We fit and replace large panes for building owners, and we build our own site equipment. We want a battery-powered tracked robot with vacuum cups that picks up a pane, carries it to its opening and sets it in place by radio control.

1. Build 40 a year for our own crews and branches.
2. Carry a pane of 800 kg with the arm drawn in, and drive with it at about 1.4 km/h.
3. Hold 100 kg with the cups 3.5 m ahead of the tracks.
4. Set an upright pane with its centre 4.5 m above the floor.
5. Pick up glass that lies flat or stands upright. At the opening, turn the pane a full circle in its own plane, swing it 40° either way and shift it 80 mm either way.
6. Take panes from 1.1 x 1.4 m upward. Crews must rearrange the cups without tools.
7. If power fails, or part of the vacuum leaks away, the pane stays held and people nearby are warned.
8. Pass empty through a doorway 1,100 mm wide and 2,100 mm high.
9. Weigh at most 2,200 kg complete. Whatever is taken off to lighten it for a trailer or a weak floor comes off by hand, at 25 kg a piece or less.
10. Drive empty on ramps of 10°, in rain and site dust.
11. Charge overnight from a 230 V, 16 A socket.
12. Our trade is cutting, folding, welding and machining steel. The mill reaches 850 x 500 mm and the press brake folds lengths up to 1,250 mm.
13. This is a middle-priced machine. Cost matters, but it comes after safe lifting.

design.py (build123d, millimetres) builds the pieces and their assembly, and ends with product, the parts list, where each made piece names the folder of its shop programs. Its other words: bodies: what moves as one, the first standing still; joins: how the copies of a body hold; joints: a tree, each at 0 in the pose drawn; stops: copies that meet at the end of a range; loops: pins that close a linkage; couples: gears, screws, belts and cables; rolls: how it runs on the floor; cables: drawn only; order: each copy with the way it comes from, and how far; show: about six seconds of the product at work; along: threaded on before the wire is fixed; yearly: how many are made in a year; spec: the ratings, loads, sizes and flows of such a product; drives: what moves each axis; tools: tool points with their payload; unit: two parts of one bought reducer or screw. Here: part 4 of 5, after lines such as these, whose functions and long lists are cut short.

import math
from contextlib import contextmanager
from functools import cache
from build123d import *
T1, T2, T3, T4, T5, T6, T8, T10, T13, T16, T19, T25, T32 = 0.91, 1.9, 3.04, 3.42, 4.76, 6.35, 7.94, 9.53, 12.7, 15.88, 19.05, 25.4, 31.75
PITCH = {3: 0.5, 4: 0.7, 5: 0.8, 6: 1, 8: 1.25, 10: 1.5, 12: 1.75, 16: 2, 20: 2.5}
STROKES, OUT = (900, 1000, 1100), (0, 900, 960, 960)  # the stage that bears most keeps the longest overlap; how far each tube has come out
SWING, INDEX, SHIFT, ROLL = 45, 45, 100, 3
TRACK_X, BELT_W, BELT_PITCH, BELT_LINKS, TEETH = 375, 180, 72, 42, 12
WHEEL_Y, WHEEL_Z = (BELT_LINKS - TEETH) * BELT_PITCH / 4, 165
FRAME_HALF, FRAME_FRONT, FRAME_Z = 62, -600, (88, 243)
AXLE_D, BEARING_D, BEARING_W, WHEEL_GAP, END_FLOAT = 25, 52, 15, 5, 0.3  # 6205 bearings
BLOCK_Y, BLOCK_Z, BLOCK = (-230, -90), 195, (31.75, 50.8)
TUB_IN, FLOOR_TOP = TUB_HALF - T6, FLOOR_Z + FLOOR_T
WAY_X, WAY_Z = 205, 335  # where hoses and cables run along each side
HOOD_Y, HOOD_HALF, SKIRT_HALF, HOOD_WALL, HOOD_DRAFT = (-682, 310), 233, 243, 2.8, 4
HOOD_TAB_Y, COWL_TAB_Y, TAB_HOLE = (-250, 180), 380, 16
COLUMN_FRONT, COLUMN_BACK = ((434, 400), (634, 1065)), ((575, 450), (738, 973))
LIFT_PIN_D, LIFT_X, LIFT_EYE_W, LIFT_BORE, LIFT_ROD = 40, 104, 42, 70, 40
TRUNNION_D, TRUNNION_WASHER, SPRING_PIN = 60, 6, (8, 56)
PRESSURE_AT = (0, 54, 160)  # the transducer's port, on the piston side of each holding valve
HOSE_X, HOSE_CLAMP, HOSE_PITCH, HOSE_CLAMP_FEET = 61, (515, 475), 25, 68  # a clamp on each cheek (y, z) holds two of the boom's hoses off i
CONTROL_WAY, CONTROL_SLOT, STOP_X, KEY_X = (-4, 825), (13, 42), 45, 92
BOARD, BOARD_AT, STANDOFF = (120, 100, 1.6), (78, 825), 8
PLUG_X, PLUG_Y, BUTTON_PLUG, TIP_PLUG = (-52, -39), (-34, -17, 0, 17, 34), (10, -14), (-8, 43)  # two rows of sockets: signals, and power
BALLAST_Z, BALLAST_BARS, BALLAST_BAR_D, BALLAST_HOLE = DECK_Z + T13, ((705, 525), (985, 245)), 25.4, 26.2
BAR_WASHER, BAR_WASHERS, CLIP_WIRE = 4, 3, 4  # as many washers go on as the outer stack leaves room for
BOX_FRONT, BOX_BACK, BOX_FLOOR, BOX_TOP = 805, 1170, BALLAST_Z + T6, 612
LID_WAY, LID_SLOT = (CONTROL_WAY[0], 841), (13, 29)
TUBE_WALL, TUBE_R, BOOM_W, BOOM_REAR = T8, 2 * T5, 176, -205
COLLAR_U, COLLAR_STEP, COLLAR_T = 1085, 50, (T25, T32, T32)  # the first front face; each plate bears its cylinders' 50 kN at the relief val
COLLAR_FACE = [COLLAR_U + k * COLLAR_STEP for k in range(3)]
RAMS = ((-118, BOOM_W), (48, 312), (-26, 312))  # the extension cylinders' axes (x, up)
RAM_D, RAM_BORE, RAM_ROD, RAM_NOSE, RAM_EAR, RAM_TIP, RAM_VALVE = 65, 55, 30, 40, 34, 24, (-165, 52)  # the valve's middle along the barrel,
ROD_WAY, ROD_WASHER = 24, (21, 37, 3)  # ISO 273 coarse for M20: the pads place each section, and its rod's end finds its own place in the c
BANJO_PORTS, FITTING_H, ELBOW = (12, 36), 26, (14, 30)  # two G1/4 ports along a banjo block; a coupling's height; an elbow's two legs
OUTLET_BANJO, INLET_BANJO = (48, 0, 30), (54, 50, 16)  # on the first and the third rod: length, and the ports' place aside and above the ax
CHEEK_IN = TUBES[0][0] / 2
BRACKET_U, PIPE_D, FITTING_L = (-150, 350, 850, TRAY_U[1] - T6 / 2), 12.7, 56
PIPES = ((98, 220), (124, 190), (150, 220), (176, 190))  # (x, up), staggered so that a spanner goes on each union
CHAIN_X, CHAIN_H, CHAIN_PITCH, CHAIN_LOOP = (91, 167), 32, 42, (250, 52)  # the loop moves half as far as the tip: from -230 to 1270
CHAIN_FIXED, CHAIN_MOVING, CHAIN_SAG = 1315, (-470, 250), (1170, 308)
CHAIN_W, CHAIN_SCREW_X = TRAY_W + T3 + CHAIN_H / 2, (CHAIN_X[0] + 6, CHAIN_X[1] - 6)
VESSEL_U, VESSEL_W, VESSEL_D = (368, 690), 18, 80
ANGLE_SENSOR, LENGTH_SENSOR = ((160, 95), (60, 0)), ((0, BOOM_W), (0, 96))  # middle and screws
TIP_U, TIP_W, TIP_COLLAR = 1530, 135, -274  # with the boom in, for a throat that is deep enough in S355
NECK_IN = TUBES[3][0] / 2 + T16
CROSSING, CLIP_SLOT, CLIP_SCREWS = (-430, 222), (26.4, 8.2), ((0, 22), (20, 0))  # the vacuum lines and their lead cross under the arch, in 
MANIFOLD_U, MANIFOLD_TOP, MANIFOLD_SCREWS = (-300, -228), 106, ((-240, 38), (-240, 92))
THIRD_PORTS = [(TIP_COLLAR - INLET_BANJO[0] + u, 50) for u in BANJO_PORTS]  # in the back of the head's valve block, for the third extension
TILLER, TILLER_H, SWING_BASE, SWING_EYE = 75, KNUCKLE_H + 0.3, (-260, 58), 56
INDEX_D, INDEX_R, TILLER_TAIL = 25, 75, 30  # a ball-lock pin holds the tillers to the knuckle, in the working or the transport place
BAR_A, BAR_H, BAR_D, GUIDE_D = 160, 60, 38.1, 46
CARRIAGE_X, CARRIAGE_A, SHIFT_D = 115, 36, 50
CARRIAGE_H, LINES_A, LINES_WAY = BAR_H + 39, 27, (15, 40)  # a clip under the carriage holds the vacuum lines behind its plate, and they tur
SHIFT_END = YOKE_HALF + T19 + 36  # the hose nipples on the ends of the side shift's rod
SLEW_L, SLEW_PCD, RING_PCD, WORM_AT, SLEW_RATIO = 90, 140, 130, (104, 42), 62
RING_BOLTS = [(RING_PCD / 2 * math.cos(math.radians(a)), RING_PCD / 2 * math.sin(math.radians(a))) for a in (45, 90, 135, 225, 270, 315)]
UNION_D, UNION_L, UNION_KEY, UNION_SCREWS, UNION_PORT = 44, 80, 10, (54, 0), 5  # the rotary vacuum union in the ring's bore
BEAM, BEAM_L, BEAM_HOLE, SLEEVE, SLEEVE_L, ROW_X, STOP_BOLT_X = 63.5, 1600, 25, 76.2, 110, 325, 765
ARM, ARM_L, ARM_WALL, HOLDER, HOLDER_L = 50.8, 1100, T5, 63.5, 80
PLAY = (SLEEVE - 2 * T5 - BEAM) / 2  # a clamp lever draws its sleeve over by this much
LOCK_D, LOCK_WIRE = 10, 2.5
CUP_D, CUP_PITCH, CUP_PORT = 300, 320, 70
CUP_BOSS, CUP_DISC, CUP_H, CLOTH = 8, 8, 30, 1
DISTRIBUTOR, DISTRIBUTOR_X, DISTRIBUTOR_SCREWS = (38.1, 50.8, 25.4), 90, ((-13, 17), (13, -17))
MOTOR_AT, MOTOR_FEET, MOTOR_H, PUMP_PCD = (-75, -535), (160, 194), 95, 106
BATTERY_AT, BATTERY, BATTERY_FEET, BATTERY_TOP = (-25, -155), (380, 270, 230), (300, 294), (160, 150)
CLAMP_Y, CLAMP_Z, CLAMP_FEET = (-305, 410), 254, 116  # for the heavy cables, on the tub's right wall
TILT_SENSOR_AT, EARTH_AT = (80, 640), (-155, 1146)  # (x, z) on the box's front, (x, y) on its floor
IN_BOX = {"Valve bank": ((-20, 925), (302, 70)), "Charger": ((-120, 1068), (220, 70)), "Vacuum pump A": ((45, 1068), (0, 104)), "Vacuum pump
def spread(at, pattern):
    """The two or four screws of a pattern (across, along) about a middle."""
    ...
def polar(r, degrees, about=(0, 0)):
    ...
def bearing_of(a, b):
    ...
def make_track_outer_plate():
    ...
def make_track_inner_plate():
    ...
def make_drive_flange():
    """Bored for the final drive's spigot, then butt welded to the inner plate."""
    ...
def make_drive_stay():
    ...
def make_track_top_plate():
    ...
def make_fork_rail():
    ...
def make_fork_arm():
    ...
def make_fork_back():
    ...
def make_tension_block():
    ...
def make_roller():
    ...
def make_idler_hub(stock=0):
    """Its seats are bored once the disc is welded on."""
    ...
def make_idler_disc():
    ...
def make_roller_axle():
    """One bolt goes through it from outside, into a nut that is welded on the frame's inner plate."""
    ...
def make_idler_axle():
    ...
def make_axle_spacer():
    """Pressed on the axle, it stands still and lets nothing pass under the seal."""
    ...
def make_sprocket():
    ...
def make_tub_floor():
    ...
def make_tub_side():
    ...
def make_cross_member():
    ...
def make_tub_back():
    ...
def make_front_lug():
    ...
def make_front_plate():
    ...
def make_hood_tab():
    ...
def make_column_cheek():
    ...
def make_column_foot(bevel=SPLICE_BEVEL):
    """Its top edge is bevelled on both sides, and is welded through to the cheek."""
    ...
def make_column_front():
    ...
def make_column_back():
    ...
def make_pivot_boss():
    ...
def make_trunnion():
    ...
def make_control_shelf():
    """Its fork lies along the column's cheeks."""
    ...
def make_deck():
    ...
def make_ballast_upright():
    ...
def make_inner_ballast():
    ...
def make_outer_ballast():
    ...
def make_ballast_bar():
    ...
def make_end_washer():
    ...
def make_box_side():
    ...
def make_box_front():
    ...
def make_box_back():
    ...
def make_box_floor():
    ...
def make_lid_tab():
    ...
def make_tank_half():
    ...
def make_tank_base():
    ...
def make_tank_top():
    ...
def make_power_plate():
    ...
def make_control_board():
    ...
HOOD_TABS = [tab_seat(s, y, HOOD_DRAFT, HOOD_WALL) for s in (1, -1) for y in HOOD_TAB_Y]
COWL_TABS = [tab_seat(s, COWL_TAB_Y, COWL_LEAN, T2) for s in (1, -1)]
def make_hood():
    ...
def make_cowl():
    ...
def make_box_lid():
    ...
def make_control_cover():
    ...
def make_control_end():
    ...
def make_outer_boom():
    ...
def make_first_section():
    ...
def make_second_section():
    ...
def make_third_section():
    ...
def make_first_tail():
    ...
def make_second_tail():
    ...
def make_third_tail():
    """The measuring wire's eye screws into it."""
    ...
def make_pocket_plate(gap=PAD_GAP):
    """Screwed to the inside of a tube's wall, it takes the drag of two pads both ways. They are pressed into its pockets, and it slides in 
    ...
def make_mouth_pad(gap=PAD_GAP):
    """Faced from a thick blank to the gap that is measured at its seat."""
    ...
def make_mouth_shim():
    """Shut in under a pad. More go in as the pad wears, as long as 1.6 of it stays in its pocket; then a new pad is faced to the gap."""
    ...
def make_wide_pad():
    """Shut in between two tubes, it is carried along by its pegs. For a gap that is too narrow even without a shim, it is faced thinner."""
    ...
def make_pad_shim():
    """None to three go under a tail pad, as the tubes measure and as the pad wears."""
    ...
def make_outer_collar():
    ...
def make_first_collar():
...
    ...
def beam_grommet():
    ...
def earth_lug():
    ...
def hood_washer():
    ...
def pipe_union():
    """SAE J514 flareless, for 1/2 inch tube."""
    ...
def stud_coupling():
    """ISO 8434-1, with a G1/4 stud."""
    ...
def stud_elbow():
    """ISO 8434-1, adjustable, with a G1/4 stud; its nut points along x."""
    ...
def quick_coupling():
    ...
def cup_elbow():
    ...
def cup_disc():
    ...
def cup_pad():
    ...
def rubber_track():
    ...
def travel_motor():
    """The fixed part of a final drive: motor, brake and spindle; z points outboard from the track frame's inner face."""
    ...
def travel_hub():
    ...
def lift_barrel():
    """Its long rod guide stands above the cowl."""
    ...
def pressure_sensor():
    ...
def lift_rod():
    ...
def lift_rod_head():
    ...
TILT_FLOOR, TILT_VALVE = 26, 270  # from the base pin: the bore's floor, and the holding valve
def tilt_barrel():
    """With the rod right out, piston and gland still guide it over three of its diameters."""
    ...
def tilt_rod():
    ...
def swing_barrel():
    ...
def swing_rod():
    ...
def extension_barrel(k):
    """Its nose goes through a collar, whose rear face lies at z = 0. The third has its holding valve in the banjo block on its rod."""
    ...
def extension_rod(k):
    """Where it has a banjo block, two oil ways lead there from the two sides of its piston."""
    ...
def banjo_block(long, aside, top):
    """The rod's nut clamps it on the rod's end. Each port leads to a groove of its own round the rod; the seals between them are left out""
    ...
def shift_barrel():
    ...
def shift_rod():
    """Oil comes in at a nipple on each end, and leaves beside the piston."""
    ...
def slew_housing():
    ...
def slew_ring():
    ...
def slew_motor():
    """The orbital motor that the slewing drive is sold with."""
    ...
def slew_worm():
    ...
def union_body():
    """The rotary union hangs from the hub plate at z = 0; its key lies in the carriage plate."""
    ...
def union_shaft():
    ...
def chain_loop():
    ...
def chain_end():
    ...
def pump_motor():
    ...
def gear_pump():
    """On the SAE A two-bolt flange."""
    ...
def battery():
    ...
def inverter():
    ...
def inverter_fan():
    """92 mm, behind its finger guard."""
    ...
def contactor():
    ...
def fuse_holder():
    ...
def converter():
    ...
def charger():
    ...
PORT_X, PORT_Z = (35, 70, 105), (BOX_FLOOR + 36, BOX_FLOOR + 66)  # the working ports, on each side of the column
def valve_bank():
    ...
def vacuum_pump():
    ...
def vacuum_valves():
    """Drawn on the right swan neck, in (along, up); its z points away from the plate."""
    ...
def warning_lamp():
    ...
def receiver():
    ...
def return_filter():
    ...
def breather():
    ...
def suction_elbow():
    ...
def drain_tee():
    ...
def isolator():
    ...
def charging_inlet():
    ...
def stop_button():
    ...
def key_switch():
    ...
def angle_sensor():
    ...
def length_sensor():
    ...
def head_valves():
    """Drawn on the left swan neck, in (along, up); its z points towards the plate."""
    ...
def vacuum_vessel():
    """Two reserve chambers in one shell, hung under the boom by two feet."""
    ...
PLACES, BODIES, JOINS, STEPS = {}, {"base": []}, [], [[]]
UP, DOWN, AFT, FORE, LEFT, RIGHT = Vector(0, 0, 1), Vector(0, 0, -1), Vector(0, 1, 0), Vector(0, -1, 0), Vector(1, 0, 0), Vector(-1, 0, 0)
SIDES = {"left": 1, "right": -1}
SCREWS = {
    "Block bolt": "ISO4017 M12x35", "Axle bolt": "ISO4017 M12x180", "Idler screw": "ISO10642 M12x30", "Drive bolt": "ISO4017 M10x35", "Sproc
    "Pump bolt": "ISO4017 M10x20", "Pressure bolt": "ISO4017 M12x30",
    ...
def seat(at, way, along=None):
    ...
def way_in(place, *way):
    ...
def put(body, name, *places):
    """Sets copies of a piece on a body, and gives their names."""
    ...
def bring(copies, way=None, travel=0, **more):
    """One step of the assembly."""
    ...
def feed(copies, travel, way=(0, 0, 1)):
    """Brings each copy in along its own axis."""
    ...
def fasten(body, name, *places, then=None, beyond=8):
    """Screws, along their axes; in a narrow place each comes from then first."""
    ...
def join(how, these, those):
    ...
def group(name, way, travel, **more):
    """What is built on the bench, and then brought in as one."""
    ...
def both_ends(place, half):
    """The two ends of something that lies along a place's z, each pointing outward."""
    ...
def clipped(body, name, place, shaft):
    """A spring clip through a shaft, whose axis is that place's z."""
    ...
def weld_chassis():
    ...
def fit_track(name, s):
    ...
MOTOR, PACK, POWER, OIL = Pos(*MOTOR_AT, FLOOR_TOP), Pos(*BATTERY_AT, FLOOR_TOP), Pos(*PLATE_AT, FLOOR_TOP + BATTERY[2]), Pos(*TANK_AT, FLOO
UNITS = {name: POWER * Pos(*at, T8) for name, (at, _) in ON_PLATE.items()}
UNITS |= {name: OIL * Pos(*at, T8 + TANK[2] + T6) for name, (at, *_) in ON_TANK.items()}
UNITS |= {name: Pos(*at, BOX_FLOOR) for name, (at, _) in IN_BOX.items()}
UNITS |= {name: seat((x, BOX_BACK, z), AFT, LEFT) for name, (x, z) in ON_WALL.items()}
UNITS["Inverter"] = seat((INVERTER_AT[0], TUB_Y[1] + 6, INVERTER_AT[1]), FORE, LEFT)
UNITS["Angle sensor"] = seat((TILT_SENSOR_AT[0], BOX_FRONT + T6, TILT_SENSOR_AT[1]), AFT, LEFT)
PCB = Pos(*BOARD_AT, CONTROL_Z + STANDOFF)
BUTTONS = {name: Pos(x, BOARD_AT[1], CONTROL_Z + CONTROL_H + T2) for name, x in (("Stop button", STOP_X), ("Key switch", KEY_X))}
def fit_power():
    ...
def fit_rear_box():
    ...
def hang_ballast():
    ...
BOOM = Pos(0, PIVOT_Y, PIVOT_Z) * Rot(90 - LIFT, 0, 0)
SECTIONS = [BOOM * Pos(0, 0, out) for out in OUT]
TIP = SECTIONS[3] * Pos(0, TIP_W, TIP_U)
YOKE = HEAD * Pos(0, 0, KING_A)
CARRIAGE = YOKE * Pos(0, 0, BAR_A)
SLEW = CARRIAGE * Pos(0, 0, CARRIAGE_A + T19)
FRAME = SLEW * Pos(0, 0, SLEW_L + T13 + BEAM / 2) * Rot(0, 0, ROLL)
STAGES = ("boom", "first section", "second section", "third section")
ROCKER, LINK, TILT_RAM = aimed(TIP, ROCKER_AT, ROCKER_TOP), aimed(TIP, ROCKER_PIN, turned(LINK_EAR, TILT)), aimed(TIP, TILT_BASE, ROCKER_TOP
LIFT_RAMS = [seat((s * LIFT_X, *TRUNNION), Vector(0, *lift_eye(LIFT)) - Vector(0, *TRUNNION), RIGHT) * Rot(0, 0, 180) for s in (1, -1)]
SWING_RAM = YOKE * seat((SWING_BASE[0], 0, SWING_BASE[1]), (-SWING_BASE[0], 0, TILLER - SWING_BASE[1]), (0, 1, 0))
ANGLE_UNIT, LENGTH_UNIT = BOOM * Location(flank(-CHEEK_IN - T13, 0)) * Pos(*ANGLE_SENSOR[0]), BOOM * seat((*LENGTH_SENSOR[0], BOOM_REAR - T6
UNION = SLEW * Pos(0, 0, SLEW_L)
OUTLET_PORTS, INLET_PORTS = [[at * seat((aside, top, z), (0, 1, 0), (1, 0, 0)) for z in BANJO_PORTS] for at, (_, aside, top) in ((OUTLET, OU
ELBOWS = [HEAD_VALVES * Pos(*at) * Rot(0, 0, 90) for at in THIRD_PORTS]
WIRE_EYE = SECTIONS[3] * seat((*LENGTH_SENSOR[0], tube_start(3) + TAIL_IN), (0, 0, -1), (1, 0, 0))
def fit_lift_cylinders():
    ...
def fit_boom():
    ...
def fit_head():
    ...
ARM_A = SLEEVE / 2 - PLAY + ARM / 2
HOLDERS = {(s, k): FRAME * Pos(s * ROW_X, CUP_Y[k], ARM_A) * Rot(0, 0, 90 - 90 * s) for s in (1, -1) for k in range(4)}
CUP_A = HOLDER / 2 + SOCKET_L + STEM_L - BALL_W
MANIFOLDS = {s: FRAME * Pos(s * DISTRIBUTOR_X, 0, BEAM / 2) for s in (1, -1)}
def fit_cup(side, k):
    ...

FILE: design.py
def fit_cup_frame():
    body, forward = "cup frame", way_in(FRAME, 0, 0, 1)
    with group("beam", forward, 120):
        beam = bring(put(body, "Beam", FRAME))
        join("weld", bring(put(body, "Hub plate", FRAME * Pos(0, 0, -BEAM / 2 - T13)), forward * -1, 20), beam)
        join("press", feed(put(body, "Beam grommet", FRAME * Pos(0, 0, BEAM / 2)), 70), beam)
        shaft = UNION * Rot(0, 0, ROLL)
        bring(put(body, "Union shaft", shaft) + put("carriage", "Union body", UNION), forward * -1, 20)
        fasten(body, "Small screw", *[shaft * Pos(*at, -6) * Rot(180, 0, 0) for at in spread((0, 0), UNION_SCREWS)], then=lambda at: (at.position - shaft.position).cross(forward) * 2)
    fasten(body, "Slew bolt", *[FRAME * Pos(*at, -BEAM / 2) for at in RING_BOLTS])
    for s in (1, -1):
        x, outward = s * (ROW_X - PLAY), way_in(FRAME, s, 0, 0)
        with group(f"arm {s}", outward, 560):
            sleeve = bring(put(body, "Arm sleeve", FRAME * Pos(x, 0, -PLAY)))
            arm = bring(put(body, "Cross arm", FRAME * Pos(x, 0, ARM_A)), forward, 20)
            join("weld", arm + feed(put(body, "Weld nut", FRAME * seat((x, 0, -PLAY - SLEEVE / 2), (0, 0, -1))), 10), sleeve)
        feed(put(body, "Clamp lever", FRAME * seat((x, 0, -BEAM / 2 - 20), (0, 0, -1), (s, 0.4, 0))), 30)
        lock = FRAME * seat((x, SLEEVE / 2, 0), (0, 1, 0), (s, 0, 0))
        clipped(body, "Lock clip", lock * Pos(0, 0, -SLEEVE - LOCK_WIRE / 2 - 0.2), feed(put(body, "Lock pin", lock), 90))
        for k in (1, 0, 2, 3):
            fit_cup(s, k)
        join("press", feed(put(body, "Arm plug", *both_ends(FRAME * seat((x, 0, ARM_A), (0, 1, 0), (1, 0, 0)), ARM_L / 2)), 20), arm)
        join("press", feed(put(body, "Beam plug", FRAME * seat((s * BEAM_L / 2, 0, 0), (s, 0, 0), (0, 1, 0))), 20), beam)
        stop = both_ends(FRAME * seat((s * STOP_BOLT_X, 0, 0), (0, 1, 0)), BEAM / 2)
        fasten(body, "Stop bolt", stop[0])
        feed(put(body, "Stop nut", stop[1]), 20)
        feed(put(body, "Distributor", MANIFOLDS[s]), 30)
        fasten(body, "Distributor screw", *[MANIFOLDS[s] * Pos(x, y, DISTRIBUTOR[2]) for x, y in DISTRIBUTOR_SCREWS])
        feed(put(body, "Quick coupling", *[MANIFOLDS[s] * seat(*port) for port in (*DISTRIBUTOR_PORTS, DISTRIBUTOR_INLET)]), 10)


def close_up():
    bring(put("base", "Hood", Pos()), UP, 200)
    bring(put("base", "Cowl", Pos()), path=[[0, 0, 300], [0, -200, 0]])
    feed(put("base", "Hood washer", *[tab * Pos(0, TAB_HOLE, HOOD_WALL) for tab in HOOD_TABS]), 10)
    fasten("base", "Hood screw", *[tab * Pos(0, TAB_HOLE, HOOD_WALL + WASHER_T) for tab in HOOD_TABS])
    fasten("base", "Cover screw", *[tab * Pos(0, TAB_HOLE, T2) for tab in COWL_TABS])


weld_chassis()
for track, track_side in SIDES.items():
    fit_track(track, track_side)
fit_lift_cylinders()
fit_power()
fit_rear_box()
hang_ballast()
fit_boom()
fit_head()
fit_cup_frame()
close_up()


# ---------------------------------------------------------------- hoses and cables

CABLES = []
HOSE, RED, BLUE, POWER_LEAD, SIGNAL, EARTH = "black rubber", "#c4243c plastic", "#1f8fd6 plastic", "#d9661f rubber", "#2a2b2e rubber", "#8fb31d plastic"
CIRCUITS = {1: RED, -1: BLUE}
COIL_R, COIL_PITCH, WALL_LANE = 20, 26, 9 - TUB_IN
CHAIN_LANES = {"pressure": 109, "return": 120, 1: 129.6, -1: 137.7, "tip": 145.8, "signal": 152.4}
TURN_U = 1395  # where the lines turn back into the chain
VACUUM_X, TIP_LEAD_X = 178, 162  # beneath the tray, outside the head valves' solenoids
HEAD_LOOP = -250  # the swing's and the side shift's hoses hang to here under the tip, with slack for the transport place


def on(body, frame, *points):
    return [(body, (frame * Pos(*p)).position) for p in points]


def fixed(*points):
    return on("base", Pos(), *points)


def bends(corners, radius):
    """Points and headings along corners, each rounded by radius, or as far as its legs allow."""
    legs = [b - a for (_, a), (_, b) in zip(corners, corners[1:])]
    wanted = [0, *[radius * math.tan(math.radians(a.get_angle(b)) / 2) for a, b in zip(legs, legs[1:])], 0]
    share = [min(1, leg.length / max(a + b, 1e-6)) for leg, a, b in zip(legs, wanted, wanted[1:])]
    points = [(*corners[0], legs[0].normalized())]
    for k, (body, corner) in enumerate(corners[1:-1], 1):
        reach = wanted[k] * min(share[k - 1], share[k])
        points += [(body, corner + way * (s * reach), way) for s, way in ((-1, legs[k - 1].normalized()), (1, legs[k].normalized()))]
    points.append((*corners[-1], legs[-1].normalized()))
    return [p for p, then in zip(points, points[1:]) if (then[1] - p[1]).length > 2] + points[-1:]


def cable(d, finish, points):
    CABLES.append({"d": d, "finish": finish, "through": [[body, [round(v, 2) for v in at], [round(v, 4) for v in way]] for body, at, way in points]})


def lay(d, finish, corners, radius=None):
    cable(d, finish, bends(corners, radius or 4 * d))


def up_column(side, z, x, out=30, lane=56):
    """From the rear box along one cheek of the column, and straight up before it."""
    (y0, z0), (y1, z1) = COLUMN_FRONT
    front = lambda high: y0 + (y1 - y0) * (high - z0) / (z1 - z0)
    return fixed((side * lane, 705, z), (side * lane, front(z) - 62, z), (x, front(600) - out, z + 140), (x, front(600) - out, 950))


def under_pivot(x):
    """The loop that lets the boom rise."""
    return fixed((x, 595, 1065), (x, 760, 1160))


def into_chain(lane, x, w):
    """Forward beneath the tray, and round its nose."""
    return on("boom", BOOM, (x, w, 1100), (x, w, TURN_U), (CHAIN_LANES[lane], CHAIN_W, TURN_U), (CHAIN_LANES[lane], CHAIN_W, CHAIN_FIXED))


def along_chain(lane):
    (u, r), x = CHAIN_LOOP, CHAIN_LANES[lane]
    stations = (("boom", CHAIN_W, u, (0, 0, -1)), ("boom", CHAIN_W + r, u - r, (0, 1, 0)), ("boom", CHAIN_W + 2 * r, u, (0, 0, 1)), (STAGES[3], *CHAIN_SAG[::-1], (0, 0, 1)))
    return [(body, (BOOM * Pos(x, w, along)).position, way_in(BOOM, *way)) for body, w, along, way in stations]


def at_tip(*points):
    return on(STAGES[3], TIP, *points)


def out_of_chain(lane):
    return at_tip((CHAIN_LANES[lane], CHAIN_MOVING[1], CHAIN_MOVING[0] - 22))


def to_vacuum_block(lane, k):
    """From the chain across to the right, through the two clips, and down into the block's top."""
    (u, w), x, start = CROSSING, -NECK_IN - T13 - 38, CHAIN_LANES[lane]
    u, low, port = u + 9 * (k - 1), w - 76 + 9 * k, -290 + 12 * k
    return out_of_chain(lane) + at_tip((start, CHAIN_MOVING[1], CHAIN_MOVING[0] - 14), (start, w, u), (x, w, u), (x, low, u), (x, low, port), (x, MANIFOLD_TOP, port))


def coil(before, start, end, after):
    """A spiral hose on the cup frame, wound so that it leaves and arrives toward its tails."""
    before, start, end, after = [(FRAME * Pos(*p)).position for p in (before, start, end, after)]
    rise = end - start
    plane = Plane(start, x_dir=(start - before).cross(rise), z_dir=rise)
    leaving = plane.to_local_coords(start + after - end)
    sweep = 360 * round(rise.length / COIL_PITCH) + bearing_of((0, 0), tuple(leaving)) - 90
    count, lead = round(sweep / 90), rise.length / math.radians(sweep)
    spot = lambda k: plane.from_local_coords((*polar(COIL_R, sweep * k / count), rise.length * k / count))
    heading = lambda k: (plane.from_local_coords((*polar(COIL_R, sweep * k / count + 90), lead)) - start).normalized()
    return [("cup frame", spot(k), heading(k)) for k in range(count + 1)]

def lay_oil():
    port_y, bank_z, lanes = IN_BOX["Valve bank"][0][1] - 60, BOX_FLOOR + 55, (WAY_X + 12, WAY_X - 12)
    suction, inlet, outlet, filtered = stud("Suction elbow", 0, -50, 32), (MOTOR * Pos(273, 45, MOTOR_H + 10)).position, (MOTOR * Pos(205, 0, MOTOR_H + 66)).position, stud("Return filter", 0, 56, 28)
    lay(25, HOSE, fixed(suction, suction + (0, -80, 0), (196, -130, suction.Z - 13), inlet + (0, 130, 0), inlet))  # tank to pump
    lay(16, HOSE, fixed(outlet, (outlet.X, outlet.Y, WAY_Z + 12), (lanes[0], -420, WAY_Z), (lanes[0], 908, WAY_Z), (lanes[0], 908, bank_z), (140, 908, bank_z)))  # pump to valves
    lay(16, HOSE, fixed((140, 942, bank_z), (lanes[1], 942, bank_z), (lanes[1], 942, WAY_Z), (lanes[1], 420, WAY_Z), (lanes[1], 260, 430), filtered + (0, 84, 0), filtered))  # to the filter
    for s in (1, -1):
        for k, z in enumerate(PORT_Z):
            y = WHEEL_Y + 16 - 32 * k
            lay(13, HOSE, fixed((s * PORT_X[2], port_y, z), (s * PORT_X[2], 590 - 30 * k, z), (s * PORT_X[2], 575 - 30 * k, 350), (s * 160, y, WHEEL_Z), (s * (TRACK_X - FRAME_HALF - 70), y, WHEEL_Z)))  # travel drives
            lay(13, HOSE, fixed((s * PORT_X[1], port_y, z), (s * PORT_X[1], 650 - 40 * k, z), (s * 82, 570 - 20 * k, 270 + 40 * k))
                + on("lift barrels", LIFT_RAMS[s < 0], (0, 120, 105 + 35 * k), (0, 68, 105 + 35 * k)))  # lift cylinders
        drain = stud("Drain tee", 0, 26, 33 - 9 * s)
        lay(10, HOSE, fixed(*[(s * x, WHEEL_Y, WHEEL_Z + 22) for x in (TRACK_X - FRAME_HALF - 70, 190)], (s * 172, 470, 200), (s * 168, 330, 250), (s * 165, 226, 300), (s * 165, 226, drain.Z), (drain.X, 226, drain.Z), drain), 32)  # case drains
    for k, ((x, w), s, level) in enumerate(zip(PIPES, (1, 1, -1, -1), (0, 1, 0, 1))):  # to the four pipes: the telescope's pair, and the head's supply
        start = fixed((s * PORT_X[0], port_y, PORT_Z[level]), (s * PORT_X[0], 800, PORT_Z[level]))
        loop = under_pivot(102 + 15 * k) + on("boom", BOOM, (x, 105, -276), (x, w, -276), (x, w, BRACKET_U[0] - FITTING_L))
        rise = up_column(s, HOSE_CLAMP[1] + HOSE_PITCH * (level - 0.5), s * (32 - 15 * level), lane=HOSE_X)
        lay(13, HOSE, start + rise + loop, 60)
        (_, low), (_, high) = rise[2:]
        for ends in ((660, 730), (770, 840)):
            lay(15, "steel", fixed(*[low + (high - low) * ((z - low.Z) / (high.Z - low.Z)) for z in ends]))
    pipe_end = BRACKET_U[2] + T6 + FITTING_L
    for k, (x, w) in enumerate(PIPES[:2]):  # the telescope: to the first cylinder's valve, and from its rod's banjo block to the second's
        first, second = [(RAMS[n][0], RAMS[n][1] + RAM_VALVE[1] - 10, COLLAR_FACE[n] - COLLAR_T[n] + RAM_VALVE[0]) for n in range(2)]
        u, port = 950 + 16 * k, first[2] + 8 + 16 * k
        lay(11, HOSE, on("boom", BOOM, (x, w, pipe_end), (x, w, u), (x, 68, u), (-175, 68, u), (-175, first[1], port), (first[0] - 18, first[1], port)), 36)
        x, u, port = RAMS[0][0] - 8 - 14 * k, COLLAR_FACE[1] + BANJO_PORTS[k], second[2] - 10 - 14 * k
        lay(10, HOSE, on(STAGES[1], OUTLET_PORTS[k], (0, 0, FITTING_H), (0, 0, FITTING_H + 30)) + on(STAGES[1], SECTIONS[1], (x, second[1], u), (x, second[1], port), (second[0] - 18, second[1], port)), 32)
    for elbow, port in zip(ELBOWS, INLET_PORTS):  # the third cylinder: two pipes from the head's valve block to its rod's banjo block
        rise = RAMS[2][1] - TIP_W - INLET_BANJO[1] - THIRD_PORTS[0][1]
        lay(10, "steel", on(STAGES[3], elbow, *[(x, 0, ELBOW[0]) for x in (ELBOW[1], rise)]) + on(STAGES[3], port, (0, 0, FITTING_H)), 30)
    for lane, (x, w), aside, u in zip(("pressure", "return"), PIPES[2:], (156, 176), (-270, -257)):
        past = [(PIPES[3][0] + 26, w + 4, BRACKET_U[3] + v) for v in (-22, 26)]  # outside the last bracket
        feeder = on("boom", BOOM, (x, w, pipe_end), (x, w, pipe_end + 18), *past) + into_chain(lane, aside, w - 20)
        down = at_tip((CHAIN_LANES[lane], CHAIN_MOVING[1], u - 40), (NECK_IN + T13 + 12, 170, u), (NECK_IN + T13 + 12, MANIFOLD_TOP, u))
        cable(11, HOSE, bends(feeder, 38) + along_chain(lane) + bends(out_of_chain(lane) + down, 45))


def lay_head_oil():
    over = lambda aside: at_tip((104 + aside, 70, -165), (118 + aside, -95, -50), (118 + aside, 225, 95)) + on("carriage", SLEW, (110 + aside, 340, -235), (130 + aside, 215, -130))
    for k, s in enumerate((1, -1)):
        x, u = NECK_IN + T13 + 12, -294 + 11 * k
        bow = on("tilt barrel", TILT_RAM * Pos(10 * s, 0, TILT_VALVE), (0, 100 - 20 * k, 165), (0, 160 - 20 * k, 45), (0, 190 - 20 * k, -15), (0, 140 - 15 * k, 20 * k - 155), (0, 64, 20 * k - 135), (0, 64, 0))
        lay(10, HOSE, at_tip((x, MANIFOLD_TOP, u), (x, 200, u), (x, 290, u - 40), (x, 372, u - 40)) + bow[:2], 32)  # tilt: hoses, and a bow of pipe to the holding valve
        lay(10, "steel", bow[1:], 36)
        lay(10, HOSE, at_tip((94 + 6 * s, 70, MANIFOLD_U[1])) + over(6 * s) + on("carriage", SLEW, *[(136 + 12 * s, y, WORM_AT[1]) for y in (215, WORM_AT[0] + 48)]), 80)  # rotation
        below = lambda x, u, w: at_tip((x, -6, u), (x, w, u)) + on("yoke", YOKE, (x + 12, w + 20, -95))
        lay(10, HOSE, below(88 - 14 * k, -280, HEAD_LOOP - 14) + on("yoke", YOKE, (-216 + 15 * s, -150 - 11 * k, -80))
            + on("swing barrel", SWING_RAM, *[(-52, y, 84 + 15 * s) for y in (-80, -16)]))  # swing: they turn down short of the knuckle's side
        lay(10, HOSE, below(88 - 14 * k, -255, HEAD_LOOP) + on("yoke", YOKE, (120 * s, -135, -110), *[(s * (SHIFT_END + 45), 0, a) for a in (0, BAR_A)], (s * SHIFT_END, 0, BAR_A)), 45)  # side shift
    cable(26, HOSE, bends(at_tip((94, 70, MANIFOLD_U[1])) + over(0) + on("carriage", SLEW, (136, 215, WORM_AT[1])), 80)[2:-2])


def lay_vacuum():
    under = lambda aside: on("boom", BOOM, (aside, VESSEL_W, VESSEL_U[1]), (aside, VESSEL_W, 770), (150 + aside, 130, 1010))
    outlet = lambda aside: at_tip(*[(-NECK_IN - T13 - 23 + aside, w, -264) for w in (-34, -120)])
    hanging = lambda aside: on("knuckle", TIP, (60 + aside, -150, -30), (55 + aside, -430, 30), (20 + aside, -760, 250)) + on("carriage", CARRIAGE, (aside - 125, -225, LINES_A), (aside, -135, LINES_A))
    for k, (s, pump) in enumerate(zip((1, -1), ("Vacuum pump A", "Vacuum pump B"))):
        z, top = 568 + 8 * s, stud(pump, 0, -20, 116)
        lay(8, CIRCUITS[s], fixed(top, (top.X, top.Y, z), (165, 990, z), (165, 860, z), (100, 835, z)) + up_column(1, z, 5 * s, 44)
            + fixed((5 * s, 560, 1115)) + on("boom", BOOM, (5 * s, 14, 240), (5 * s, VESSEL_W, VESSEL_U[0])), 32)
        cable(8, CIRCUITS[s], bends(under(-4.5 * s) + into_chain(s, VACUUM_X - 4.5 * s, 150), 58) + along_chain(s) + bends(to_vacuum_block(s, k), 28))
        port = UNION_PORT * s
        lay(8, CIRCUITS[s], outlet(port) + hanging(port) + on("carriage", CARRIAGE, (port, -95, LINES_A), (port, 0, LINES_A)) + on("carriage", UNION, (port, 0, -UNION_L)), 110)
        lay(8, CIRCUITS[s], on("cup frame", FRAME, (port, 0, -BEAM / 2 - T13), (port, 0, 130), *[(s * DISTRIBUTOR_X, 0, a) for a in (130, BEAM / 2 + DISTRIBUTOR[2] + 30)]))
        # Each circuit holds the end cups of one row and the middle cups of the other.
        a, reach, side = BEAM / 2 + DISTRIBUTOR[2] / 2, DISTRIBUTOR[0] / 2 + 30, DISTRIBUTOR[1] / 2 + 30
        tails = {
            (s, 0): ([(DISTRIBUTOR_X, side, a), (DISTRIBUTOR_X, side + 12, a)], (115, 130, 62), (180, 440, 100)),
            (s, 3): ([(DISTRIBUTOR_X, -side, a), (DISTRIBUTOR_X, -side - 40, a), (130, -150, a)], (175, -200, 62), (188, -440, 105)),
            (-s, 1): ([(DISTRIBUTOR_X - reach, 0, a), (16, 0, a), (14, 45 + 8 * s, 62)], (-45, 42, 84), (-170, 75, 90)),
            (-s, 2): ([(DISTRIBUTOR_X + reach, 0, a), (180, 0, a), (180, -85, 70)], (105, -100, 88 + 18 * s), (-155, -150, 88 + 18 * s)),
        }
        for cup, (tail, start, end) in tails.items():
            tail, (start, end) = [(s * p[0], *p[1:]) for p in tail], [(s * p[0], *p[1:]) for p in (start, end)]
            elbow = HOLDERS[cup] * Pos(-CUP_PORT - 20, 0, CUP_A + CUP_BOSS - 15)
            turns = coil(tail[-1], start, end, tuple((FRAME.inverse() * elbow).position))
            cable(6, CIRCUITS[s], bends(on("cup frame", FRAME, *tail) + [turns[0][:2]], 22)[:-1] + turns + [("cup frame", elbow.position, way_in(elbow, 1, 0, 0))])
    cable(20, HOSE, bends(under(0) + on("boom", BOOM, (VACUUM_X, 150, 1100), (VACUUM_X, 150, TURN_U - 60)), 62)[1:])
    cable(30, HOSE, bends(outlet(0) + hanging(0) + on("carriage", CARRIAGE, (0, -95, LINES_A)), 110)[2:-3])


def stud(unit, x, y, z):
    return (UNITS[unit] * Pos(x, y, z)).position


def arch(d, finish, start, end, z):
    """A lead from one upright stud to another."""
    lay(d, finish, fixed(start, (start.X, start.Y, z), (end.X, end.Y, z), end))


def along_tub(x, z, end, high):
    """From under the deck along the right side of the tub, and down on to a stud."""
    return fixed((x, 600, z), (x, 10, z), (x + 15, -80, high), (end.X, end.Y, high), end)


def from_inverter(x, y, z):
    """From one of its studs to the right wall of the tub, to run forward at that height."""
    start = stud("Inverter", x, y, 68)
    return fixed(start, (start.X, 598 - x / 3, start.Z), (WALL_LANE, 560, z))


def lay_electrics():
    plus, minus, monitor = [(PACK * Pos(x, 105, BATTERY[2] + high)).position for x, high in ((120, 18), (-120, 18), (0, 14))]
    fuse_in, fuse_out, switched, live = stud("Fuse holder", 0, 24, 48), stud("Fuse holder", 0, -24, 48), stud("Contactor", -13, 0, 68), stud("Contactor", 13, 0, 68)
    inverter_plug = stud("Inverter", 0, 0, 62)
    arch(11, RED, plus, fuse_in, 457)
    arch(5, RED, fuse_in, stud("Charger fuse", 0, 24, 48), 437)
    for finish, x, end, y, z in ((RED, 30, switched, -8, CLAMP_Z + 25), (HOSE, -30, minus, 16, CLAMP_Z + 11)):
        lay(11, finish, from_inverter(x, 38, z) + fixed((WALL_LANE, y, z), (end.X, y, z), (end.X, y, end.Z + 45), (end.X, end.Y, end.Z + 45), end), 35)
    for k, x in enumerate((-30, 0, 30)):
        end, z = (MOTOR * Pos(x - 10, 0, MOTOR_H + 110)).position, CLAMP_Z - 43 + 12 * k
        lay(11, POWER_LEAD, from_inverter(x, -38, z) + fixed((WALL_LANE, -335, z), (end.X, -440, 400), (end.X, end.Y, 400), end), 35)
    arch(11, RED, live, stud("Converter fuse", 0, 24, 48), 472)
    arch(6, RED, stud("Converter fuse", 0, -24, 48), stud("Converter", 20.5, 10, 40), 442)
    arch(6, HOSE, minus, stud("Converter", -15.5, 10, 40), 453)
    lay(5, SIGNAL, fixed(inverter_plug, (inverter_plug.X, 612, inverter_plug.Z), *[(x, y, CLAMP_Z + 39) for x, y in ((WALL_LANE, 560), (WALL_LANE, 5), (monitor.X, 5))], (monitor.X, 5, 402), (monitor.X, monitor.Y, 402), monitor))
    lane, beside = -WAY_X - 3, -WAY_X - 14
    for k, end in enumerate((fuse_out, live)):
        at, z = stud("Isolator", 11 - 22 * k, 0, -60), WAY_Z + 6 + 14 * k
        lay(11, RED, fixed(at, (at.X, 955 - 20 * k, at.Z), (lane, 955 - 20 * k, z)) + along_tub(lane, z, end, 510 - 24 * k))
    for k, (finish, end) in enumerate(((RED, stud("Charger fuse", 0, -24, 48)), (HOSE, minus))):
        at, z = stud("Charger", -70 + 14 * k, -55, 40), WAY_Z - 12 - 8 * k
        lay(6, finish, fixed(at, (at.X, 990, at.Z), (-194, 895 + 15 * k, at.Z), (-194, 895 + 15 * k, z), (beside, 760, z)) + along_tub(beside, z, end, 522 - 74 * k))
    at = stud("Charging inlet", 0, 0, -35)
    lay(8, SIGNAL, fixed(at, (at.X, 1090, at.Z), (at.X, 1090, BOX_FLOOR + 80)))
    x, y = EARTH_AT[0] + 25, EARTH_AT[1]
    lay(4, EARTH, fixed(at + (-8, 0, 0), (at.X - 8, 1115, at.Z), (x, 1125, 520), (x, y, 480), (x, y, BOX_FLOOR + 2), (x - 19, y, BOX_FLOOR + 2)))
    at, end = stud("Angle sensor", 0, 22, 17), stud("Valve bank", -122, 0, 100)
    lay(5, SIGNAL, fixed(at, (at.X, at.Y, 590), (end.X, end.Y, 590), end))
    plug, (stop, key) = PCB.position + (*BUTTON_PLUG, BOARD[2]), [at.position for at in BUTTONS.values()]
    lay(5, SIGNAL, fixed(plug, plug + (0, 0, 25), key + (0, -4, -58), key + (0, -4, -40)))  # the key switch and the stop button lie in series
    lay(5, SIGNAL, fixed(key + (-11, 0, -30), stop + (11, 0, -30)))

    def from_board(row, k, low):
        x, y, down = BOARD_AT[0] + PLUG_X[row], BOARD_AT[1] + PLUG_Y[k], CONTROL_WAY[0] - 6 + 8 * row
        aside = y - math.copysign(7, PLUG_Y[k]) * row
        return fixed((x, y, PCB.position.Z + BOARD[2]), (x, y, 803 + 14 * row), (down, aside, 803 + 14 * row), (down, aside, low))

    for n, (d, end) in enumerate(((7, stud("Converter", -3.5, -14, 40)), (5, stud("Contactor", 0, 18, 50)))):
        y, z = 668 + 9 * n, WAY_Z + 20 + 9 * n
        lay(d, SIGNAL, from_board(1, n, 735) + fixed((-108, y, 640), (-108, y, z), (beside, y - 20, z)) + along_tub(beside, z, end, 465 + 8 * n))
    lay(5, SIGNAL, from_board(0, 0, 735) + fixed((-108, 686, 640), (-108, 686, 330), (-120, 618, 310), (-120, 618, inverter_plug.Z), (-120, inverter_plug.Y, inverter_plug.Z)))
    for row, k, unit, point in ((1, 2, "Vacuum pump A", (0, 25, 71)), (1, 3, "Vacuum pump B", (0, 25, 71)), (0, 2, "Valve bank", (-122, 0, 100))):
        end, z = stud(unit, *point), 606 + 8 * k + 24 * row
        lay(5, SIGNAL, from_board(row, k, z) + fixed((end.X, end.Y, z), end))
    for row, k in ((0, 3), (1, 4)):  # the receiver's bus, and its enabling contact
        end, z = stud("Receiver", 6 - 12 * row, 0, -14), 660 + 8 * row
        lay(5, SIGNAL, from_board(row, k, z) + fixed((end.X, 1060, z), (end.X, 1120, end.Z), end))
    for s, ram in zip((1, -1), LIFT_RAMS):  # the lift's two pressure transducers
        plug = on("lift barrels", ram * Pos(*PRESSURE_AT), (0, 0, 110), (0, 0, 56))
        lay(4, SIGNAL, from_board(0, 4, 715) + fixed((s * 20, 785, 715), (s * 70, 740, 640), (s * 85, 640, 520), (s * 100, 500, 470)) + plug)
    sensor, drum = (ANGLE_UNIT * Pos(0, -22, 17)).position, (LENGTH_UNIT * Pos(-40, 0, 24)).position
    lay(5, SIGNAL, from_board(0, 1, 730) + fixed((-56, 750, 670)) + up_column(-1, 600, -12, 56) + fixed((-100, 565, 1045)) + on("boom", BOOM, (-CHEEK_IN - T13 - 17, 0, ANGLE_SENSOR[0][0])) + [("boom", sensor)], 40)
    lay(5, SIGNAL, on("boom", ANGLE_UNIT, (0, 22, 17), (0, 45, 17)) + on("boom", BOOM, (-92, 135, 40), (-78, 140, -60), (-78, BOOM_W, BOOM_REAR - 30)) + [("boom", drum)])
    side = on("boom", LENGTH_UNIT, (40, 0, 24)) + on("boom", BOOM, (76, BOOM_W, BOOM_REAR - 30), (90, 161, -170), (90, 161, 1025), (150, 168, 1060))
    down = at_tip((CHAIN_LANES["signal"], CHAIN_MOVING[1], -265), (NECK_IN + T13 + 12, 170, -244), (NECK_IN + T13 + 12, MANIFOLD_TOP, -244))
    cable(5, SIGNAL, bends(side + into_chain("signal", 164, 170), 30) + along_chain("signal") + bends(out_of_chain("signal") + down, 25))
    x, y, z = PCB.position + (*TIP_PLUG, BOARD[2])
    rise = fixed((x, y, z), (x, y, 830), (CONTROL_WAY[0], y - 10, 830), (CONTROL_WAY[0], y - 10, 728), (30, 780, 728), (56, 745, 660)) + up_column(1, 610, 14, 56)
    beside = under_pivot(92) + on("boom", BOOM, (90, 120, -230), (90, 150, -130), (90, 150, 960), (140, 150, 1040))
    cable(8, SIGNAL, bends(rise + beside + into_chain("tip", TIP_LEAD_X, 150), 30) + along_chain("tip") + bends(to_vacuum_block("tip", 2), 28))  # the vacuum block, and the lamp on it
    lay(1.5, "steel", on("boom", LENGTH_UNIT, (0, 0, 0)) + on(STAGES[3], WIRE_EYE, (0, 0, 30)))  # the measuring wire, paid out from its drum


lay_oil()
lay_head_oil()
lay_vacuum()
lay_electrics()


def copies(name, piece):
    return [place * piece for place in PLACES[name]]


if __name__ == "__main__":
    assembly = Compound(children=[
        *copies("Tub floor", make_tub_floor()),  # Tub floor
        *copies("Cross member", make_cross_member()),  # Cross member
        *copies("Column cheek", make_column_cheek()),  # Column cheek
        *copies("Column front", make_column_front()),  # Column front
        *copies("Column back", make_column_back()),  # Column back
        *copies("Pivot boss", make_pivot_boss()),  # Pivot boss
        *copies("Column foot", make_column_foot()),  # Column foot
        *copies("Trunnion", make_trunnion()),  # Trunnion
        *copies("Control shelf", make_control_shelf()),  # Control shelf
        *copies("Tub back", make_tub_back()),  # Tub back
        *copies("Tub side", make_tub_side()),  # Tub side
        *copies("Front lug", make_front_lug()),  # Front lug
        *copies("Hood tab", make_hood_tab()),  # Hood tab
        *copies("Deck", make_deck()),  # Deck
        *copies("Ballast upright", make_ballast_upright()),  # Ballast upright
        *copies("Drive stay", make_drive_stay()),  # Drive stay
        *copies("Track inner plate", make_track_inner_plate()),  # Track inner plate
        *copies("Drive flange", make_drive_flange()),  # Drive flange
        *copies("Axle nut", weld_nut(12, 19, 10)),  # Axle nut
        *copies("Fork rail", make_fork_rail()),  # Fork rail
        *copies("Track top plate", make_track_top_plate()),  # Track top plate
        *copies("Track outer plate", make_track_outer_plate()),  # Track outer plate
        *copies("Pivot bush", make_pivot_bush()),  # Pivot bush
        *copies("Grease nipple", grease_nipple()),  # Grease nipple
        *copies("Tension block", make_tension_block()),  # Tension block
        *copies("Block bolt", screw(SCREWS["Block bolt"])),  # Block bolt
        *copies("Fork back", make_fork_back()),  # Fork back
        *copies("Fork arm", make_fork_arm()),  # Fork arm
        *copies("Idler hub", make_idler_hub()),  # Idler hub
        *copies("Idler disc", make_idler_disc()),  # Idler disc
        *copies("Bearing outer ring", ring(33.7, BEARING_D, BEARING_W)),  # Bearing outer ring
        *copies("Bearing inner ring", ring(AXLE_D, 33.6, BEARING_W)),  # Bearing inner ring
        *copies("Wheel seal", wheel_seal()),  # Wheel seal
        *copies("Idler axle", make_idler_axle()),  # Idler axle
        *copies("Axle spacer", make_axle_spacer()),  # Axle spacer
        *copies("Idler screw", screw(SCREWS["Idler screw"])),  # Idler screw
        *copies("Tensioner", tensioner()),  # Tensioner
        *copies("Rod nut", nut(20)),  # Rod nut
        *copies("Roller", make_roller()),  # Roller
        *copies("Roller axle", make_roller_axle()),  # Roller axle
        *copies("Axle bolt", screw(SCREWS["Axle bolt"])),  # Axle bolt
        *copies("Travel motor", travel_motor()),  # Travel motor
        *copies("Travel hub", travel_hub()),  # Travel hub
        *copies("Drive bolt", screw(SCREWS["Drive bolt"])),  # Drive bolt
        *copies("Blanking plug", blanking_plug()),  # Blanking plug
        *copies("Sprocket", make_sprocket()),  # Sprocket
        *copies("Sprocket bolt", screw(SCREWS["Sprocket bolt"])),  # Sprocket bolt
        *copies("Rubber track", rubber_track()),  # Rubber track
        *copies("Lift rod", lift_rod()),  # Lift rod
        *copies("Lift rod head", lift_rod_head()),  # Lift rod head
        *copies("Lift barrel", lift_barrel()),  # Lift barrel
        *copies("Pressure sensor", pressure_sensor()),  # Pressure sensor
        *copies("Trunnion washer", ring(LIFT_PIN_D, 56, TRUNNION_WASHER)),  # Trunnion washer
        *copies("Spring pin", spring_pin()),  # Spring pin
        *copies("Hose clamp", hose_clamp()),  # Hose clamp
        *copies("Cable clamp", cable_clamp()),  # Cable clamp
        *copies("Small screw", screw(SCREWS["Small screw"])),  # Small screw
        *copies("Inverter", inverter()),  # Inverter
        *copies("Inverter fan", inverter_fan()),  # Inverter fan
        *copies("Pump motor", pump_motor()),  # Pump motor
        *copies("Gear pump", gear_pump()),  # Gear pump
        *copies("Pump bolt", screw(SCREWS["Pump bolt"])),  # Pump bolt
        *copies("Foot bolt", screw(SCREWS["Foot bolt"])),  # Foot bolt
        *copies("Battery", battery()),  # Battery
        *copies("Power plate", make_power_plate()),  # Power plate
        *copies("Plate screw", screw(SCREWS["Plate screw"])),  # Plate screw
        *copies("Contactor", contactor()),  # Contactor
        *copies("Fuse holder", fuse_holder()),  # Fuse holder
        *copies("Charger fuse", fuse_holder()),  # Charger fuse
        *copies("Converter fuse", fuse_holder()),  # Converter fuse
        *copies("Converter", converter()),  # Converter
        *copies("Tank base", make_tank_base()),  # Tank base
        *copies("Tank half", make_tank_half()),  # Tank half
        *copies("Tank top", make_tank_top()),  # Tank top
        *copies("Return filter", return_filter()),  # Return filter
        *copies("Unit screw", screw(SCREWS["Unit screw"])),  # Unit screw
        *copies("Breather", breather()),  # Breather
        *copies("Suction elbow", suction_elbow()),  # Suction elbow
        *copies("Drain tee", drain_tee()),  # Drain tee
        *copies("Front plate", make_front_plate()),  # Front plate
        *copies("Front screw", screw(SCREWS["Front screw"])),  # Front screw
        *copies("Inner ballast", make_inner_ballast()),  # Inner ballast
        *copies("Box floor", make_box_floor()),  # Box floor
        *copies("Box front", make_box_front()),  # Box front
        *copies("Box back", make_box_back()),  # Box back
        *copies("Box side", make_box_side()),  # Box side
        *copies("Lid tab", make_lid_tab()),  # Lid tab
        *copies("Angle sensor", angle_sensor()),  # Angle sensor
        *copies("Earth lug", earth_lug()),  # Earth lug
        *copies("Cover screw", screw(SCREWS["Cover screw"])),  # Cover screw
        *copies("Valve bank", valve_bank()),  # Valve bank
        *copies("Charger", charger()),  # Charger
        *copies("Vacuum pump", vacuum_pump()),  # Vacuum pump
        *copies("Isolator", isolator()),  # Isolator
        *copies("Charging inlet", charging_inlet()),  # Charging inlet
        *copies("Receiver", receiver()),  # Receiver
        *copies("Box bolt", screw(SCREWS["Box bolt"])),  # Box bolt
        *copies("Box lid", make_box_lid()),  # Box lid
        *copies("Lid grommet", oblong_grommet(LID_SLOT, T2, 12)),  # Lid grommet
        *copies("Shelf grommet", oblong_grommet(CONTROL_SLOT, T5, 1.5)),  # Shelf grommet
        *copies("Board spacer", board_spacer()),  # Board spacer
        *copies("Control board", make_control_board()),  # Control board
        *copies("Board screw", screw(SCREWS["Board screw"])),  # Board screw
        *copies("Control cover", make_control_cover()),  # Control cover
        *copies("Control end", make_control_end()),  # Control end
        *copies("Stop button", stop_button()),  # Stop button
        *copies("Stop button nut", slotted_nut(22, 30, 6)),  # Stop button nut
        *copies("Key switch", key_switch()),  # Key switch
        *copies("Key switch nut", slotted_nut(22, 30, 6)),  # Key switch nut
        *copies("Control screw", screw(SCREWS["Control screw"])),  # Control screw
        *copies("Ballast bar", make_ballast_bar()),  # Ballast bar
        *copies("Pressure bolt", screw(SCREWS["Pressure bolt"])),  # Pressure bolt
        *copies("Outer ballast", make_outer_ballast()),  # Outer ballast
        *copies("Bar washer", ring(28, 50, BAR_WASHER)),  # Bar washer
        *copies("Bar clip", spring_clip(BALLAST_BAR_D, CLIP_WIRE)),  # Bar clip
        *copies("Outer boom", make_outer_boom()),  # Outer boom
        *copies("Outer collar", make_outer_collar()),  # Outer collar
        *copies("Boom cap", make_boom_cap()),  # Boom cap
        *copies("Vessel pad", make_vessel_pad()),  # Vessel pad
        *copies("Boom cheek", make_boom_cheek()),  # Boom cheek
        *copies("Ram stay", make_ram_stay()),  # Ram stay
        *copies("Tray bracket", make_tray_bracket()),  # Tray bracket
        *copies("Chain tray", make_chain_tray()),  # Chain tray
        *copies("Tray nose", make_tray_nose()),  # Tray nose
        *copies("Boom pipe", make_boom_pipe()),  # Boom pipe
        *copies("Pipe union", pipe_union()),  # Pipe union
        *copies("Vacuum vessel", vacuum_vessel()),  # Vacuum vessel
        *copies("Keeper bolt", screw(SCREWS["Keeper bolt"])),  # Keeper bolt
        *copies("Length sensor", length_sensor()),  # Length sensor
        *copies("First section", make_first_section()),  # First section

        *copies("First tail", make_first_tail()),  # First tail
        *copies("First collar", make_first_collar()),  # First collar
        *copies("Pad shim", make_pad_shim()),  # Pad shim
        *copies("Wide pad", make_wide_pad()),  # Wide pad
        *copies("Pocket plate", make_pocket_plate()),  # Pocket plate
        *copies("Mouth pad", make_mouth_pad()),  # Mouth pad
        *copies("Mouth shim", make_mouth_shim()),  # Mouth shim
        *copies("Pad screw", screw(SCREWS["Pad screw"])),  # Pad screw
        *copies("Barrel nut", slotted_nut(RAM_NOSE, 58, 9)),  # Barrel nut
        *copies("Short extension barrel", extension_barrel(0)),  # Short extension barrel
        *copies("Short extension rod", extension_rod(0)),  # Short extension rod
        *copies("Outlet banjo", banjo_block(*OUTLET_BANJO)),  # Outlet banjo
        *copies("Stud coupling", stud_coupling()),  # Stud coupling
        *copies("Second section", make_second_section()),  # Second section
        *copies("Second tail", make_second_tail()),  # Second tail
        *copies("Second collar", make_second_collar()),  # Second collar
        *copies("Extension barrel", extension_barrel(1)),  # Extension barrel
        *copies("Extension rod", extension_rod(1)),  # Extension rod
        *copies("Rod washer", ring(*ROD_WASHER)),  # Rod washer
        *copies("Third section", make_third_section()),  # Third section
        *copies("Third tail", make_third_tail()),  # Third tail
        *copies("Tip collar", make_tip_collar()),  # Tip collar
        *copies("Tip cap", make_tip_cap()),  # Tip cap
        *copies("Swan neck", make_swan_neck()),  # Swan neck
        *copies("Link boss", make_link_boss()),  # Link boss
        *copies("Chain arm", make_chain_arm()),  # Chain arm
        *copies("Link bush", make_link_bush()),  # Link bush
        *copies("Wire eye", eye_bolt()),  # Wire eye
        *copies("Line clip", line_clip()),  # Line clip
        *copies("Inlet banjo", banjo_block(*INLET_BANJO)),  # Inlet banjo
        *copies("Long extension barrel", extension_barrel(2)),  # Long extension barrel
        *copies("Long extension rod", extension_rod(2)),  # Long extension rod
        *copies("Pivot pin", make_pivot_pin()),  # Pivot pin
        *copies("Keeper", make_keeper()),  # Keeper
        *copies("Lift pin", make_lift_pin()),  # Lift pin
        *copies("End washer", make_end_washer()),  # End washer
        *copies("End bolt", screw(SCREWS["End bolt"])),  # End bolt
        *copies("Chain loop", chain_loop()),  # Chain loop
        *copies("Chain end", chain_end()),  # Chain end
        *copies("Chain screw", screw(SCREWS["Chain screw"])),  # Chain screw
        *copies("Head valves", head_valves()),  # Head valves
        *copies("Stud elbow", stud_elbow()),  # Stud elbow
        *copies("Vacuum valves", vacuum_valves()),  # Vacuum valves
        *copies("Manifold screw", screw(SCREWS["Manifold screw"])),  # Manifold screw
        *copies("Warning lamp", warning_lamp()),  # Warning lamp
        *copies("Knuckle face", make_knuckle_face()),  # Knuckle face
        *copies("Knuckle side", make_knuckle_side()),  # Knuckle side
        *copies("King boss", make_king_boss()),  # King boss
        *copies("Knuckle deck", make_knuckle_deck()),  # Knuckle deck
        *copies("King bush", make_king_bush()),  # King bush
        *copies("Tiller", make_tiller()),  # Tiller
        *copies("Index pin", ball_lock_pin(INDEX_D - 0.04, 2 * (TILLER_H + T13))),  # Index pin
        *copies("Swing barrel", swing_barrel()),  # Swing barrel
        *copies("Swing rod", swing_rod()),  # Swing rod
        *copies("Clevis pin", make_clevis_pin()),  # Clevis pin
        *copies("Yoke web", make_yoke_web()),  # Yoke web
        *copies("Yoke end", make_yoke_end()),  # Yoke end
        *copies("Yoke plate", make_yoke_plate()),  # Yoke plate
        *copies("Kingpin", make_kingpin()),  # Kingpin
        *copies("Carriage plate", make_carriage_plate()),  # Carriage plate
        *copies("Carriage cheek", make_carriage_cheek()),  # Carriage cheek
        *copies("Guide bush", make_guide_bush()),  # Guide bush
        *copies("Slew housing", slew_housing()),  # Slew housing
        *copies("Slew motor", slew_motor()),  # Slew motor
        *copies("Slew worm", slew_worm()),  # Slew worm
        *copies("Slew ring", slew_ring()),  # Slew ring
        *copies("Housing bolt", screw(SCREWS["Housing bolt"])),  # Housing bolt
        *copies("Shift barrel", shift_barrel()),  # Shift barrel
        *copies("Shift rod", shift_rod()),  # Shift rod
        *copies("Shift nut", slotted_nut(SHIFT_D, 70, 11)),  # Shift nut
        *copies("Guide bar", make_guide_bar()),  # Guide bar
        *copies("Link pin", make_link_pin()),  # Link pin
        *copies("Link plate", make_link_plate()),  # Link plate
        *copies("Tilt barrel", tilt_barrel()),  # Tilt barrel
        *copies("Tilt rod", tilt_rod()),  # Tilt rod
        *copies("Tilt base pin", make_tilt_base_pin()),  # Tilt base pin
        *copies("Rocker", make_rocker()),  # Rocker
        *copies("Rocker pin", make_rocker_pin()),  # Rocker pin
        *copies("Beam", make_beam()),  # Beam
        *copies("Hub plate", make_hub_plate()),  # Hub plate
        *copies("Beam grommet", beam_grommet()),  # Beam grommet
        *copies("Union shaft", union_shaft()),  # Union shaft
        *copies("Union body", union_body()),  # Union body
        *copies("Slew bolt", screw(SCREWS["Slew bolt"])),  # Slew bolt
        *copies("Arm sleeve", make_arm_sleeve()),  # Arm sleeve
        *copies("Cross arm", make_cross_arm()),  # Cross arm
        *copies("Weld nut", weld_nut(10, 17, 8)),  # Weld nut
        *copies("Clamp lever", clamp_lever()),  # Clamp lever
        *copies("Lock pin", ringed_pin(LOCK_D, SLEEVE, LOCK_WIRE)),  # Lock pin
        *copies("Lock clip", spring_clip(LOCK_D, LOCK_WIRE)),  # Lock clip
        *copies("Cup holder", make_cup_holder()),  # Cup holder
        *copies("Stem socket", make_stem_socket()),  # Stem socket
        *copies("Ball outer ring", ball_outer()),  # Ball outer ring
        *copies("Ball inner ring", ball_inner()),  # Ball inner ring
        *copies("Cup spring", make_cup_spring()),  # Cup spring
        *copies("Cup disc", cup_disc()),  # Cup disc
        *copies("Cup pad", cup_pad()),  # Cup pad
        *copies("Cup stem", shoulder_screw()),  # Cup stem
        *copies("Cup elbow", cup_elbow()),  # Cup elbow
        *copies("Cup cover", make_cup_cover()),  # Cup cover
        *copies("Arm plug", tube_plug(ARM, ARM_WALL)),  # Arm plug
        *copies("Beam plug", tube_plug(BEAM, T5)),  # Beam plug
        *copies("Stop bolt", screw(SCREWS["Stop bolt"])),  # Stop bolt
        *copies("Stop nut", nut(8, nylon=True)),  # Stop nut
        *copies("Distributor", make_distributor()),  # Distributor
        *copies("Distributor screw", screw(SCREWS["Distributor screw"])),  # Distributor screw
        *copies("Quick coupling", quick_coupling()),  # Quick coupling
        *copies("Hood", make_hood()),  # Hood
        *copies("Cowl", make_cowl()),  # Cowl
        *copies("Hood washer", hood_washer()),  # Hood washer
        *copies("Hood screw", screw(SCREWS["Hood screw"])),  # Hood screw
    ])


BLACK, ZINC = "#17181c paint", "zinc steel"
S355, S235, PIN_STEEL = "structural steel S355", "mild steel S235", "alloy steel 42CrMo4"


def made(material, finish, *names, **more):
    return {name: {"folder": name.lower().replace(" ", "_"), "material": material, "finish": finish, **more} for name in names}


def bought(what, finish, material, kilograms=None, *threads, **more):
    return {"bought": what, "finish": finish, "material": material, **({"grams": round(1000 * kilograms)} if kilograms else {}), **({"threads": list(threads)} if threads else {}), **more}


def thread(male, d, start, end, pitch=None):
    return {"male": male, "d": d, "pitch": pitch or PITCH[d], "from": list(start), "to": list(end)}


def nuts(d, places, z0, z1):
    return [thread(False, d, (x, y, z0), (x, y, z1)) for x, y in places]


def hinge(name, on, moves, axis, span=None, **more):
    """A joint about a place's z."""
    return {"name": name, "type": "hinge", "on": on, "moves": moves, "at": list(axis.position), "axis": list(way_in(axis, 0, 0, 1)), **({"range": list(span)} if span else {}), **more}


def slide(name, on, moves, axis, span, **more):
    return {**hinge(name, on, moves, axis, span, **more), "type": "slide"}


def loop(first, second, axis):
    return {"between": [first, second], "at": list(axis.position), "axis": list(way_in(axis, 0, 0, 1))}


def from_pose(span, pose):
    return [v - pose for v in span]


def stroke(span):
    return span[0] - span[1] - 0.05, span[2] - span[1] + 0.05


def wheel_axis(s, y, z):
    return seat((s * TRACK_X, y, z), LEFT)


FINAL_DRIVE = "final drive: axial piston motor 12 cc, planetary gearbox 36:1, spring-applied brake, case drain"
LIFT_CYLINDER = "hydraulic cylinder 70/40 x 365, 210 bar, with counterbalance valve and a G1/4 port on the piston side"
EXTENSION_OIL = ("with holding and sequence valves, and two oil ways through the rod", "with holding and sequence valves", "fed through two oil ways in the rod")
EXTENSION_CYLINDERS = [f"hydraulic cylinder 55/30 x {long}, 210 bar, {oil}" for long, oil in zip(STROKES, EXTENSION_OIL)]
BANJO = "double banjo block for a 20 mm hollow rod end, 210 bar, with seals and two G1/4 ports"
TILT_CYLINDER = "hydraulic cylinder 80/35 x 350, 210 bar, with double counterbalance valve"
SWING_CYLINDER = "hydraulic cylinder 80/30 x 106, 210 bar, with pilot-operated check valves"
SHIFT_CYLINDER = "through-rod hydraulic cylinder 40/25 x 200, 210 bar, with a hose nipple and a hose-burst valve in each end of its hollow rod"
SLEW_DRIVE = "slewing drive, self-locking worm gearbox 62:1 on a 156 mm ball race, with orbital motor 50 cc"
UNION_UNIT = "rotary union for vacuum, two passages for 8 mm hose"
CONTROLLER = "motor controller 48 V 200 A, CAN, on a finned heat sink with fan"
CHAIN = "energy chain, 76 x 32, R52, with end brackets"
CUP = "vacuum cup 300 mm, rubber on an aluminium disc, G1/4 port"
STOP = "emergency stop button 22 mm, two NC contacts, 24 V 6 A"
KEY = "key switch 22 mm, off and on, 24 V 6 A"
KINGPIN = YOKE * seat((0, 0, 0), (0, 1, 0))
INDEX_RANGE = (-0.07, INDEX + 0.07)  # the horns stand just clear when the pin is in
CHAIN_ENDS = {"Chain loop": (CHAIN_FIXED, CHAIN_W), "Chain end": (OUT[3] + TIP_U + CHAIN_MOVING[0], TIP_W + CHAIN_MOVING[1])}

product = {
    "name": "XGR 800 tracked glazing robot",
    "yearly": 40,
    "pieces": {
        **made(S355, BLACK, "Tub floor", "Tub side", "Tub back", "Cross member", "Front lug", "Front plate", "Hood tab", "Deck", "Ballast upright", "Column cheek", "Column foot", "Column front", "Column back",
               "Pivot boss", "Trunnion", "Control shelf", "Drive stay", "Drive flange", "Track inner plate", "Track outer plate", "Track top plate", "Fork rail", "Fork arm", "Tension block", "Idler hub", "Idler disc",
               "Outer boom", "First section", "Second section", "Third section", "First tail", "Second tail", "Third tail",
               "Outer collar", "First collar", "Second collar", "Tip collar", "Tip cap", "Boom cap", "Boom cheek", "Ram stay",
               "Vessel pad", "Tray bracket", "Chain arm", "Swan neck", "Link boss", "King boss", "Rocker", "Link plate", "Knuckle side", "Knuckle face", "Knuckle deck", "Tiller", "Yoke plate",
               "Yoke web", "Yoke end", "Carriage cheek", "Carriage plate", "Hub plate", "Beam", "Arm sleeve", "Cross arm", "Cup holder", "Stem socket"),
        **made(S355, BLACK, "Fork back", threads=nuts(20, [(0, BLOCK_Z)], 0, T19)),
        **made(S235, BLACK, "Chain tray", "Tray nose", "Cowl", "Control cover", "Control end", "Tank half", "Tank base", "Tank top"),
        **made(S235, ZINC, "Inner ballast", "Outer ballast", "Box side", "Box front", "Box back", "Box floor", "Lid tab", "Keeper", "End washer", "Boom pipe"),
        **made(S355, ZINC, "Pocket plate"),
        **made(S235, "#3a3d44 paint", "Box lid"),
        **made("steel C45", BLACK, "Roller", "Sprocket"),
        **made("steel C45", ZINC, "Roller axle", "Idler axle", "Axle spacer", "Ballast bar"),
        **made(PIN_STEEL, ZINC, "Pivot pin", "Lift pin", "Link pin", "Rocker pin", "Tilt base pin", "Kingpin", "Clevis pin"),
        **made(PIN_STEEL, "chrome", "Guide bar"),
        **made("phosphor bronze", "phosphor bronze", "Pivot bush", "Link bush", "King bush", "Guide bush"),
        **made("PA6", "#d8d2bd plastic", "Mouth pad", "Wide pad"),  # the sections slide on grease
        **made("stainless steel 304", "stainless steel", "Pad shim", "Mouth shim"),
        **made("spring steel", ZINC, "Cup spring"),
        **made("aluminium 6061-T6", "aluminium", "Distributor", "Power plate"),
        **made("ASA", "#121317 plastic", "Hood"),
        **made("fabric", "#1d1b20 fabric", "Cup cover"),
        **made("FR4", "green", "Control board"),
